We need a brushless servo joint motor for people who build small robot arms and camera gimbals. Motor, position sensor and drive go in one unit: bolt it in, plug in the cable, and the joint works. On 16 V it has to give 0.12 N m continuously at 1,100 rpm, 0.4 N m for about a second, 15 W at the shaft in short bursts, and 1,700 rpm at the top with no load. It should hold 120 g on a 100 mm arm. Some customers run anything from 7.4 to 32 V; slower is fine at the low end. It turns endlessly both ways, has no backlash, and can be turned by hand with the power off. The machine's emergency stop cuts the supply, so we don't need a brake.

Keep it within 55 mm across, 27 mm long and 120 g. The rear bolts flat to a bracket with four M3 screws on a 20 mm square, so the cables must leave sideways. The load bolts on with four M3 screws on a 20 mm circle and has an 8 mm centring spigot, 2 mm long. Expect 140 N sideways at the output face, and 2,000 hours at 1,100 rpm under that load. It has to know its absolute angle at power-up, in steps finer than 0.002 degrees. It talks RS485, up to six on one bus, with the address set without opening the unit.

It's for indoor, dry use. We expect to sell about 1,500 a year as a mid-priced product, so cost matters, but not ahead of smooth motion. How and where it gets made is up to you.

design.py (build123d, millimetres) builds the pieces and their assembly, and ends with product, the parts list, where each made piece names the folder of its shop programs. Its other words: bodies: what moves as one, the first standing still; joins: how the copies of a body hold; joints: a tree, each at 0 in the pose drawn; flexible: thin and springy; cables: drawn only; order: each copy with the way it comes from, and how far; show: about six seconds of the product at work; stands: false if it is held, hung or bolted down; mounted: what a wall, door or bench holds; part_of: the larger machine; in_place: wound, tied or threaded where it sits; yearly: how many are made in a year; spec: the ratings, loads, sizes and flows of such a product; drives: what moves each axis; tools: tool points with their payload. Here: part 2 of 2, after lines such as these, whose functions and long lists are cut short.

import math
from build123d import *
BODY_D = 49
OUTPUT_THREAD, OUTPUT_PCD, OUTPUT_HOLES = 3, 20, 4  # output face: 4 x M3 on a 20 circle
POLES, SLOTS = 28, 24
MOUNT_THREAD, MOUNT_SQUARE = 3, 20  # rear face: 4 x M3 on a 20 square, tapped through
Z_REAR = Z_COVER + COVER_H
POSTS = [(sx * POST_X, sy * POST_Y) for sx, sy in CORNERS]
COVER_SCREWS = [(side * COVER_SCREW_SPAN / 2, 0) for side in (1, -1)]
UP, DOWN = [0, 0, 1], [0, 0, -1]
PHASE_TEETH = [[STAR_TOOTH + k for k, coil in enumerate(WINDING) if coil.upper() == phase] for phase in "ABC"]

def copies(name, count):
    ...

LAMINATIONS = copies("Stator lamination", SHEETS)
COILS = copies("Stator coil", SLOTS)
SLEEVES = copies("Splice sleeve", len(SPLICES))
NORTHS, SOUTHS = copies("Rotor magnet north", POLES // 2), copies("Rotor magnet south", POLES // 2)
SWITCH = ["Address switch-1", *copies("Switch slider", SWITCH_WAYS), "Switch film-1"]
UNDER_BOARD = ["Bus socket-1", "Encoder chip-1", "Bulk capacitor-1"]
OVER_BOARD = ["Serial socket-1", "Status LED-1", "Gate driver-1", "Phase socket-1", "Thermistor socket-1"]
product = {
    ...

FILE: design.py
    "order": [
        {"group": "wound stator", "steps": [
            # The sheets leave the die stacked, and are baked as one on a keyed mandrel that lines up their bores
            {"put": LAMINATIONS[:1]},
            *[{"put": [sheet], "from": UP, "travel": 8} for sheet in LAMINATIONS[1:]],
            {"put": ["Core insulator-1"], "in_place": "poured"},  # the powder melts on the hot stack
            *[{"put": [COILS[tooth % SLOTS]], "in_place": "wound"} for teeth in PHASE_TEETH for tooth in teeth],
            *[{"put": [sleeve], "from": UP, "travel": 8} for sleeve in SLEEVES],  # each is shrunk on its splice, then laid down
            {"put": ["Thermistor-1"], "from": UP, "travel": 8},
        ]},
        {"group": "rotor", "steps": [
            {"put": ["Rotor plate-1"]},
            {"put": ["Rotor ring-1"], "from": UP, "travel": 15},
            {"put": NORTHS, "from": UP, "travel": 12},
            {"put": SOUTHS, "from": UP, "travel": 12},
        ]},
        {"group": "drive", "steps": [
            {"put": ["Drive board-1"]},
            {"put": UNDER_BOARD, "from": DOWN, "travel": 8},
            {"put": OVER_BOARD, "from": UP, "travel": 8},
            {"put": SWITCH, "from": UP, "travel": 8},
        ]},
        {"put": ["Base-1"]},
        {"put": ["Bearing outer ring-1", "Bearing inner ring-1"], "from": DOWN, "travel": 10},
        {"put": ["Bearing outer ring-2", "Bearing inner ring-2"], "from": UP, "travel": 15},
        {"put": ["Dowel-1"], "from": UP, "travel": 10},
        # Both plugs hang on the stator's leads and go through the floor with it; they are listed where they are plugged in
        {"put": ["@wound stator"], "from": DOWN, "travel": 20},
        {"put": ["@rotor"], "from": DOWN, "travel": 25},  # in a fixture, against the magnets' pull
        # The collar seats on the shaft's end, so that only the washer loads the balls; the shaft's slow compound cures under that preload.
        {"put": ["Wave washer-1"], "from": UP, "travel": 12},
        {"put": ["Collar-1"], "from": UP, "travel": 18},  # screwed in by its pin holes to 0.4 N m
        {"put": ["Sensor magnet-1"], "from": UP, "travel": 10},
        {"put": ["@drive"], "from": UP, "travel": 15},
        {"put": copies("Board screw", len(POSTS)), "from": UP, "travel": 10},
        {"put": ["Phase plug-1"], "from": UP, "travel": 8},  # it stands up through the board's notch, and is folded over and pressed down
        {"put": ["Thermistor plug-1"], "from": UP, "travel": 8},
        {"put": ["Thermal pad-1"], "from": UP, "travel": 8},
        {"put": ["Cover-1"], "from": UP, "travel": 15},
        {"put": copies("Cover screw", len(COVER_SCREWS)), "from": UP, "travel": 12},
    ],
    "show": [
        {"move": {"output": 45}, "seconds": 0.8},
        {"move": {"output": 200}, "seconds": 1.2},
        {"move": {"output": -90}, "seconds": 1.5},
        {"move": {"output": 720}, "seconds": 2.5, "steady": True},
    ],
    "stands": False,
    "mounted": ["Cover-1"],
    "part_of": "robot arm or gimbal",
    "spec": {
        "size": [BODY_D, BODY_D, Z_REAR],
        "grams": 104,
        "volts": 16,
        "watts": 15,
        "mates": [["Cover-1", "M3"], ["Cover-1", f"holes {MOUNT_SQUARE}"], ["Rotor plate-1", "M3"], ["Rotor plate-1", f"PCD {OUTPUT_PCD}"]],
        # It puts 327 N on the front bearing: a static safety of 2.6, and 2,200 hours at the rated 1,100 rpm.
        "loads": [{"joint": "output", "newton_metres": 0.4}, {"on": "Rotor plate-1", "newtons": 140, "way": [1, 0, 0], "at": [0, 0, 0]}],
    },
}
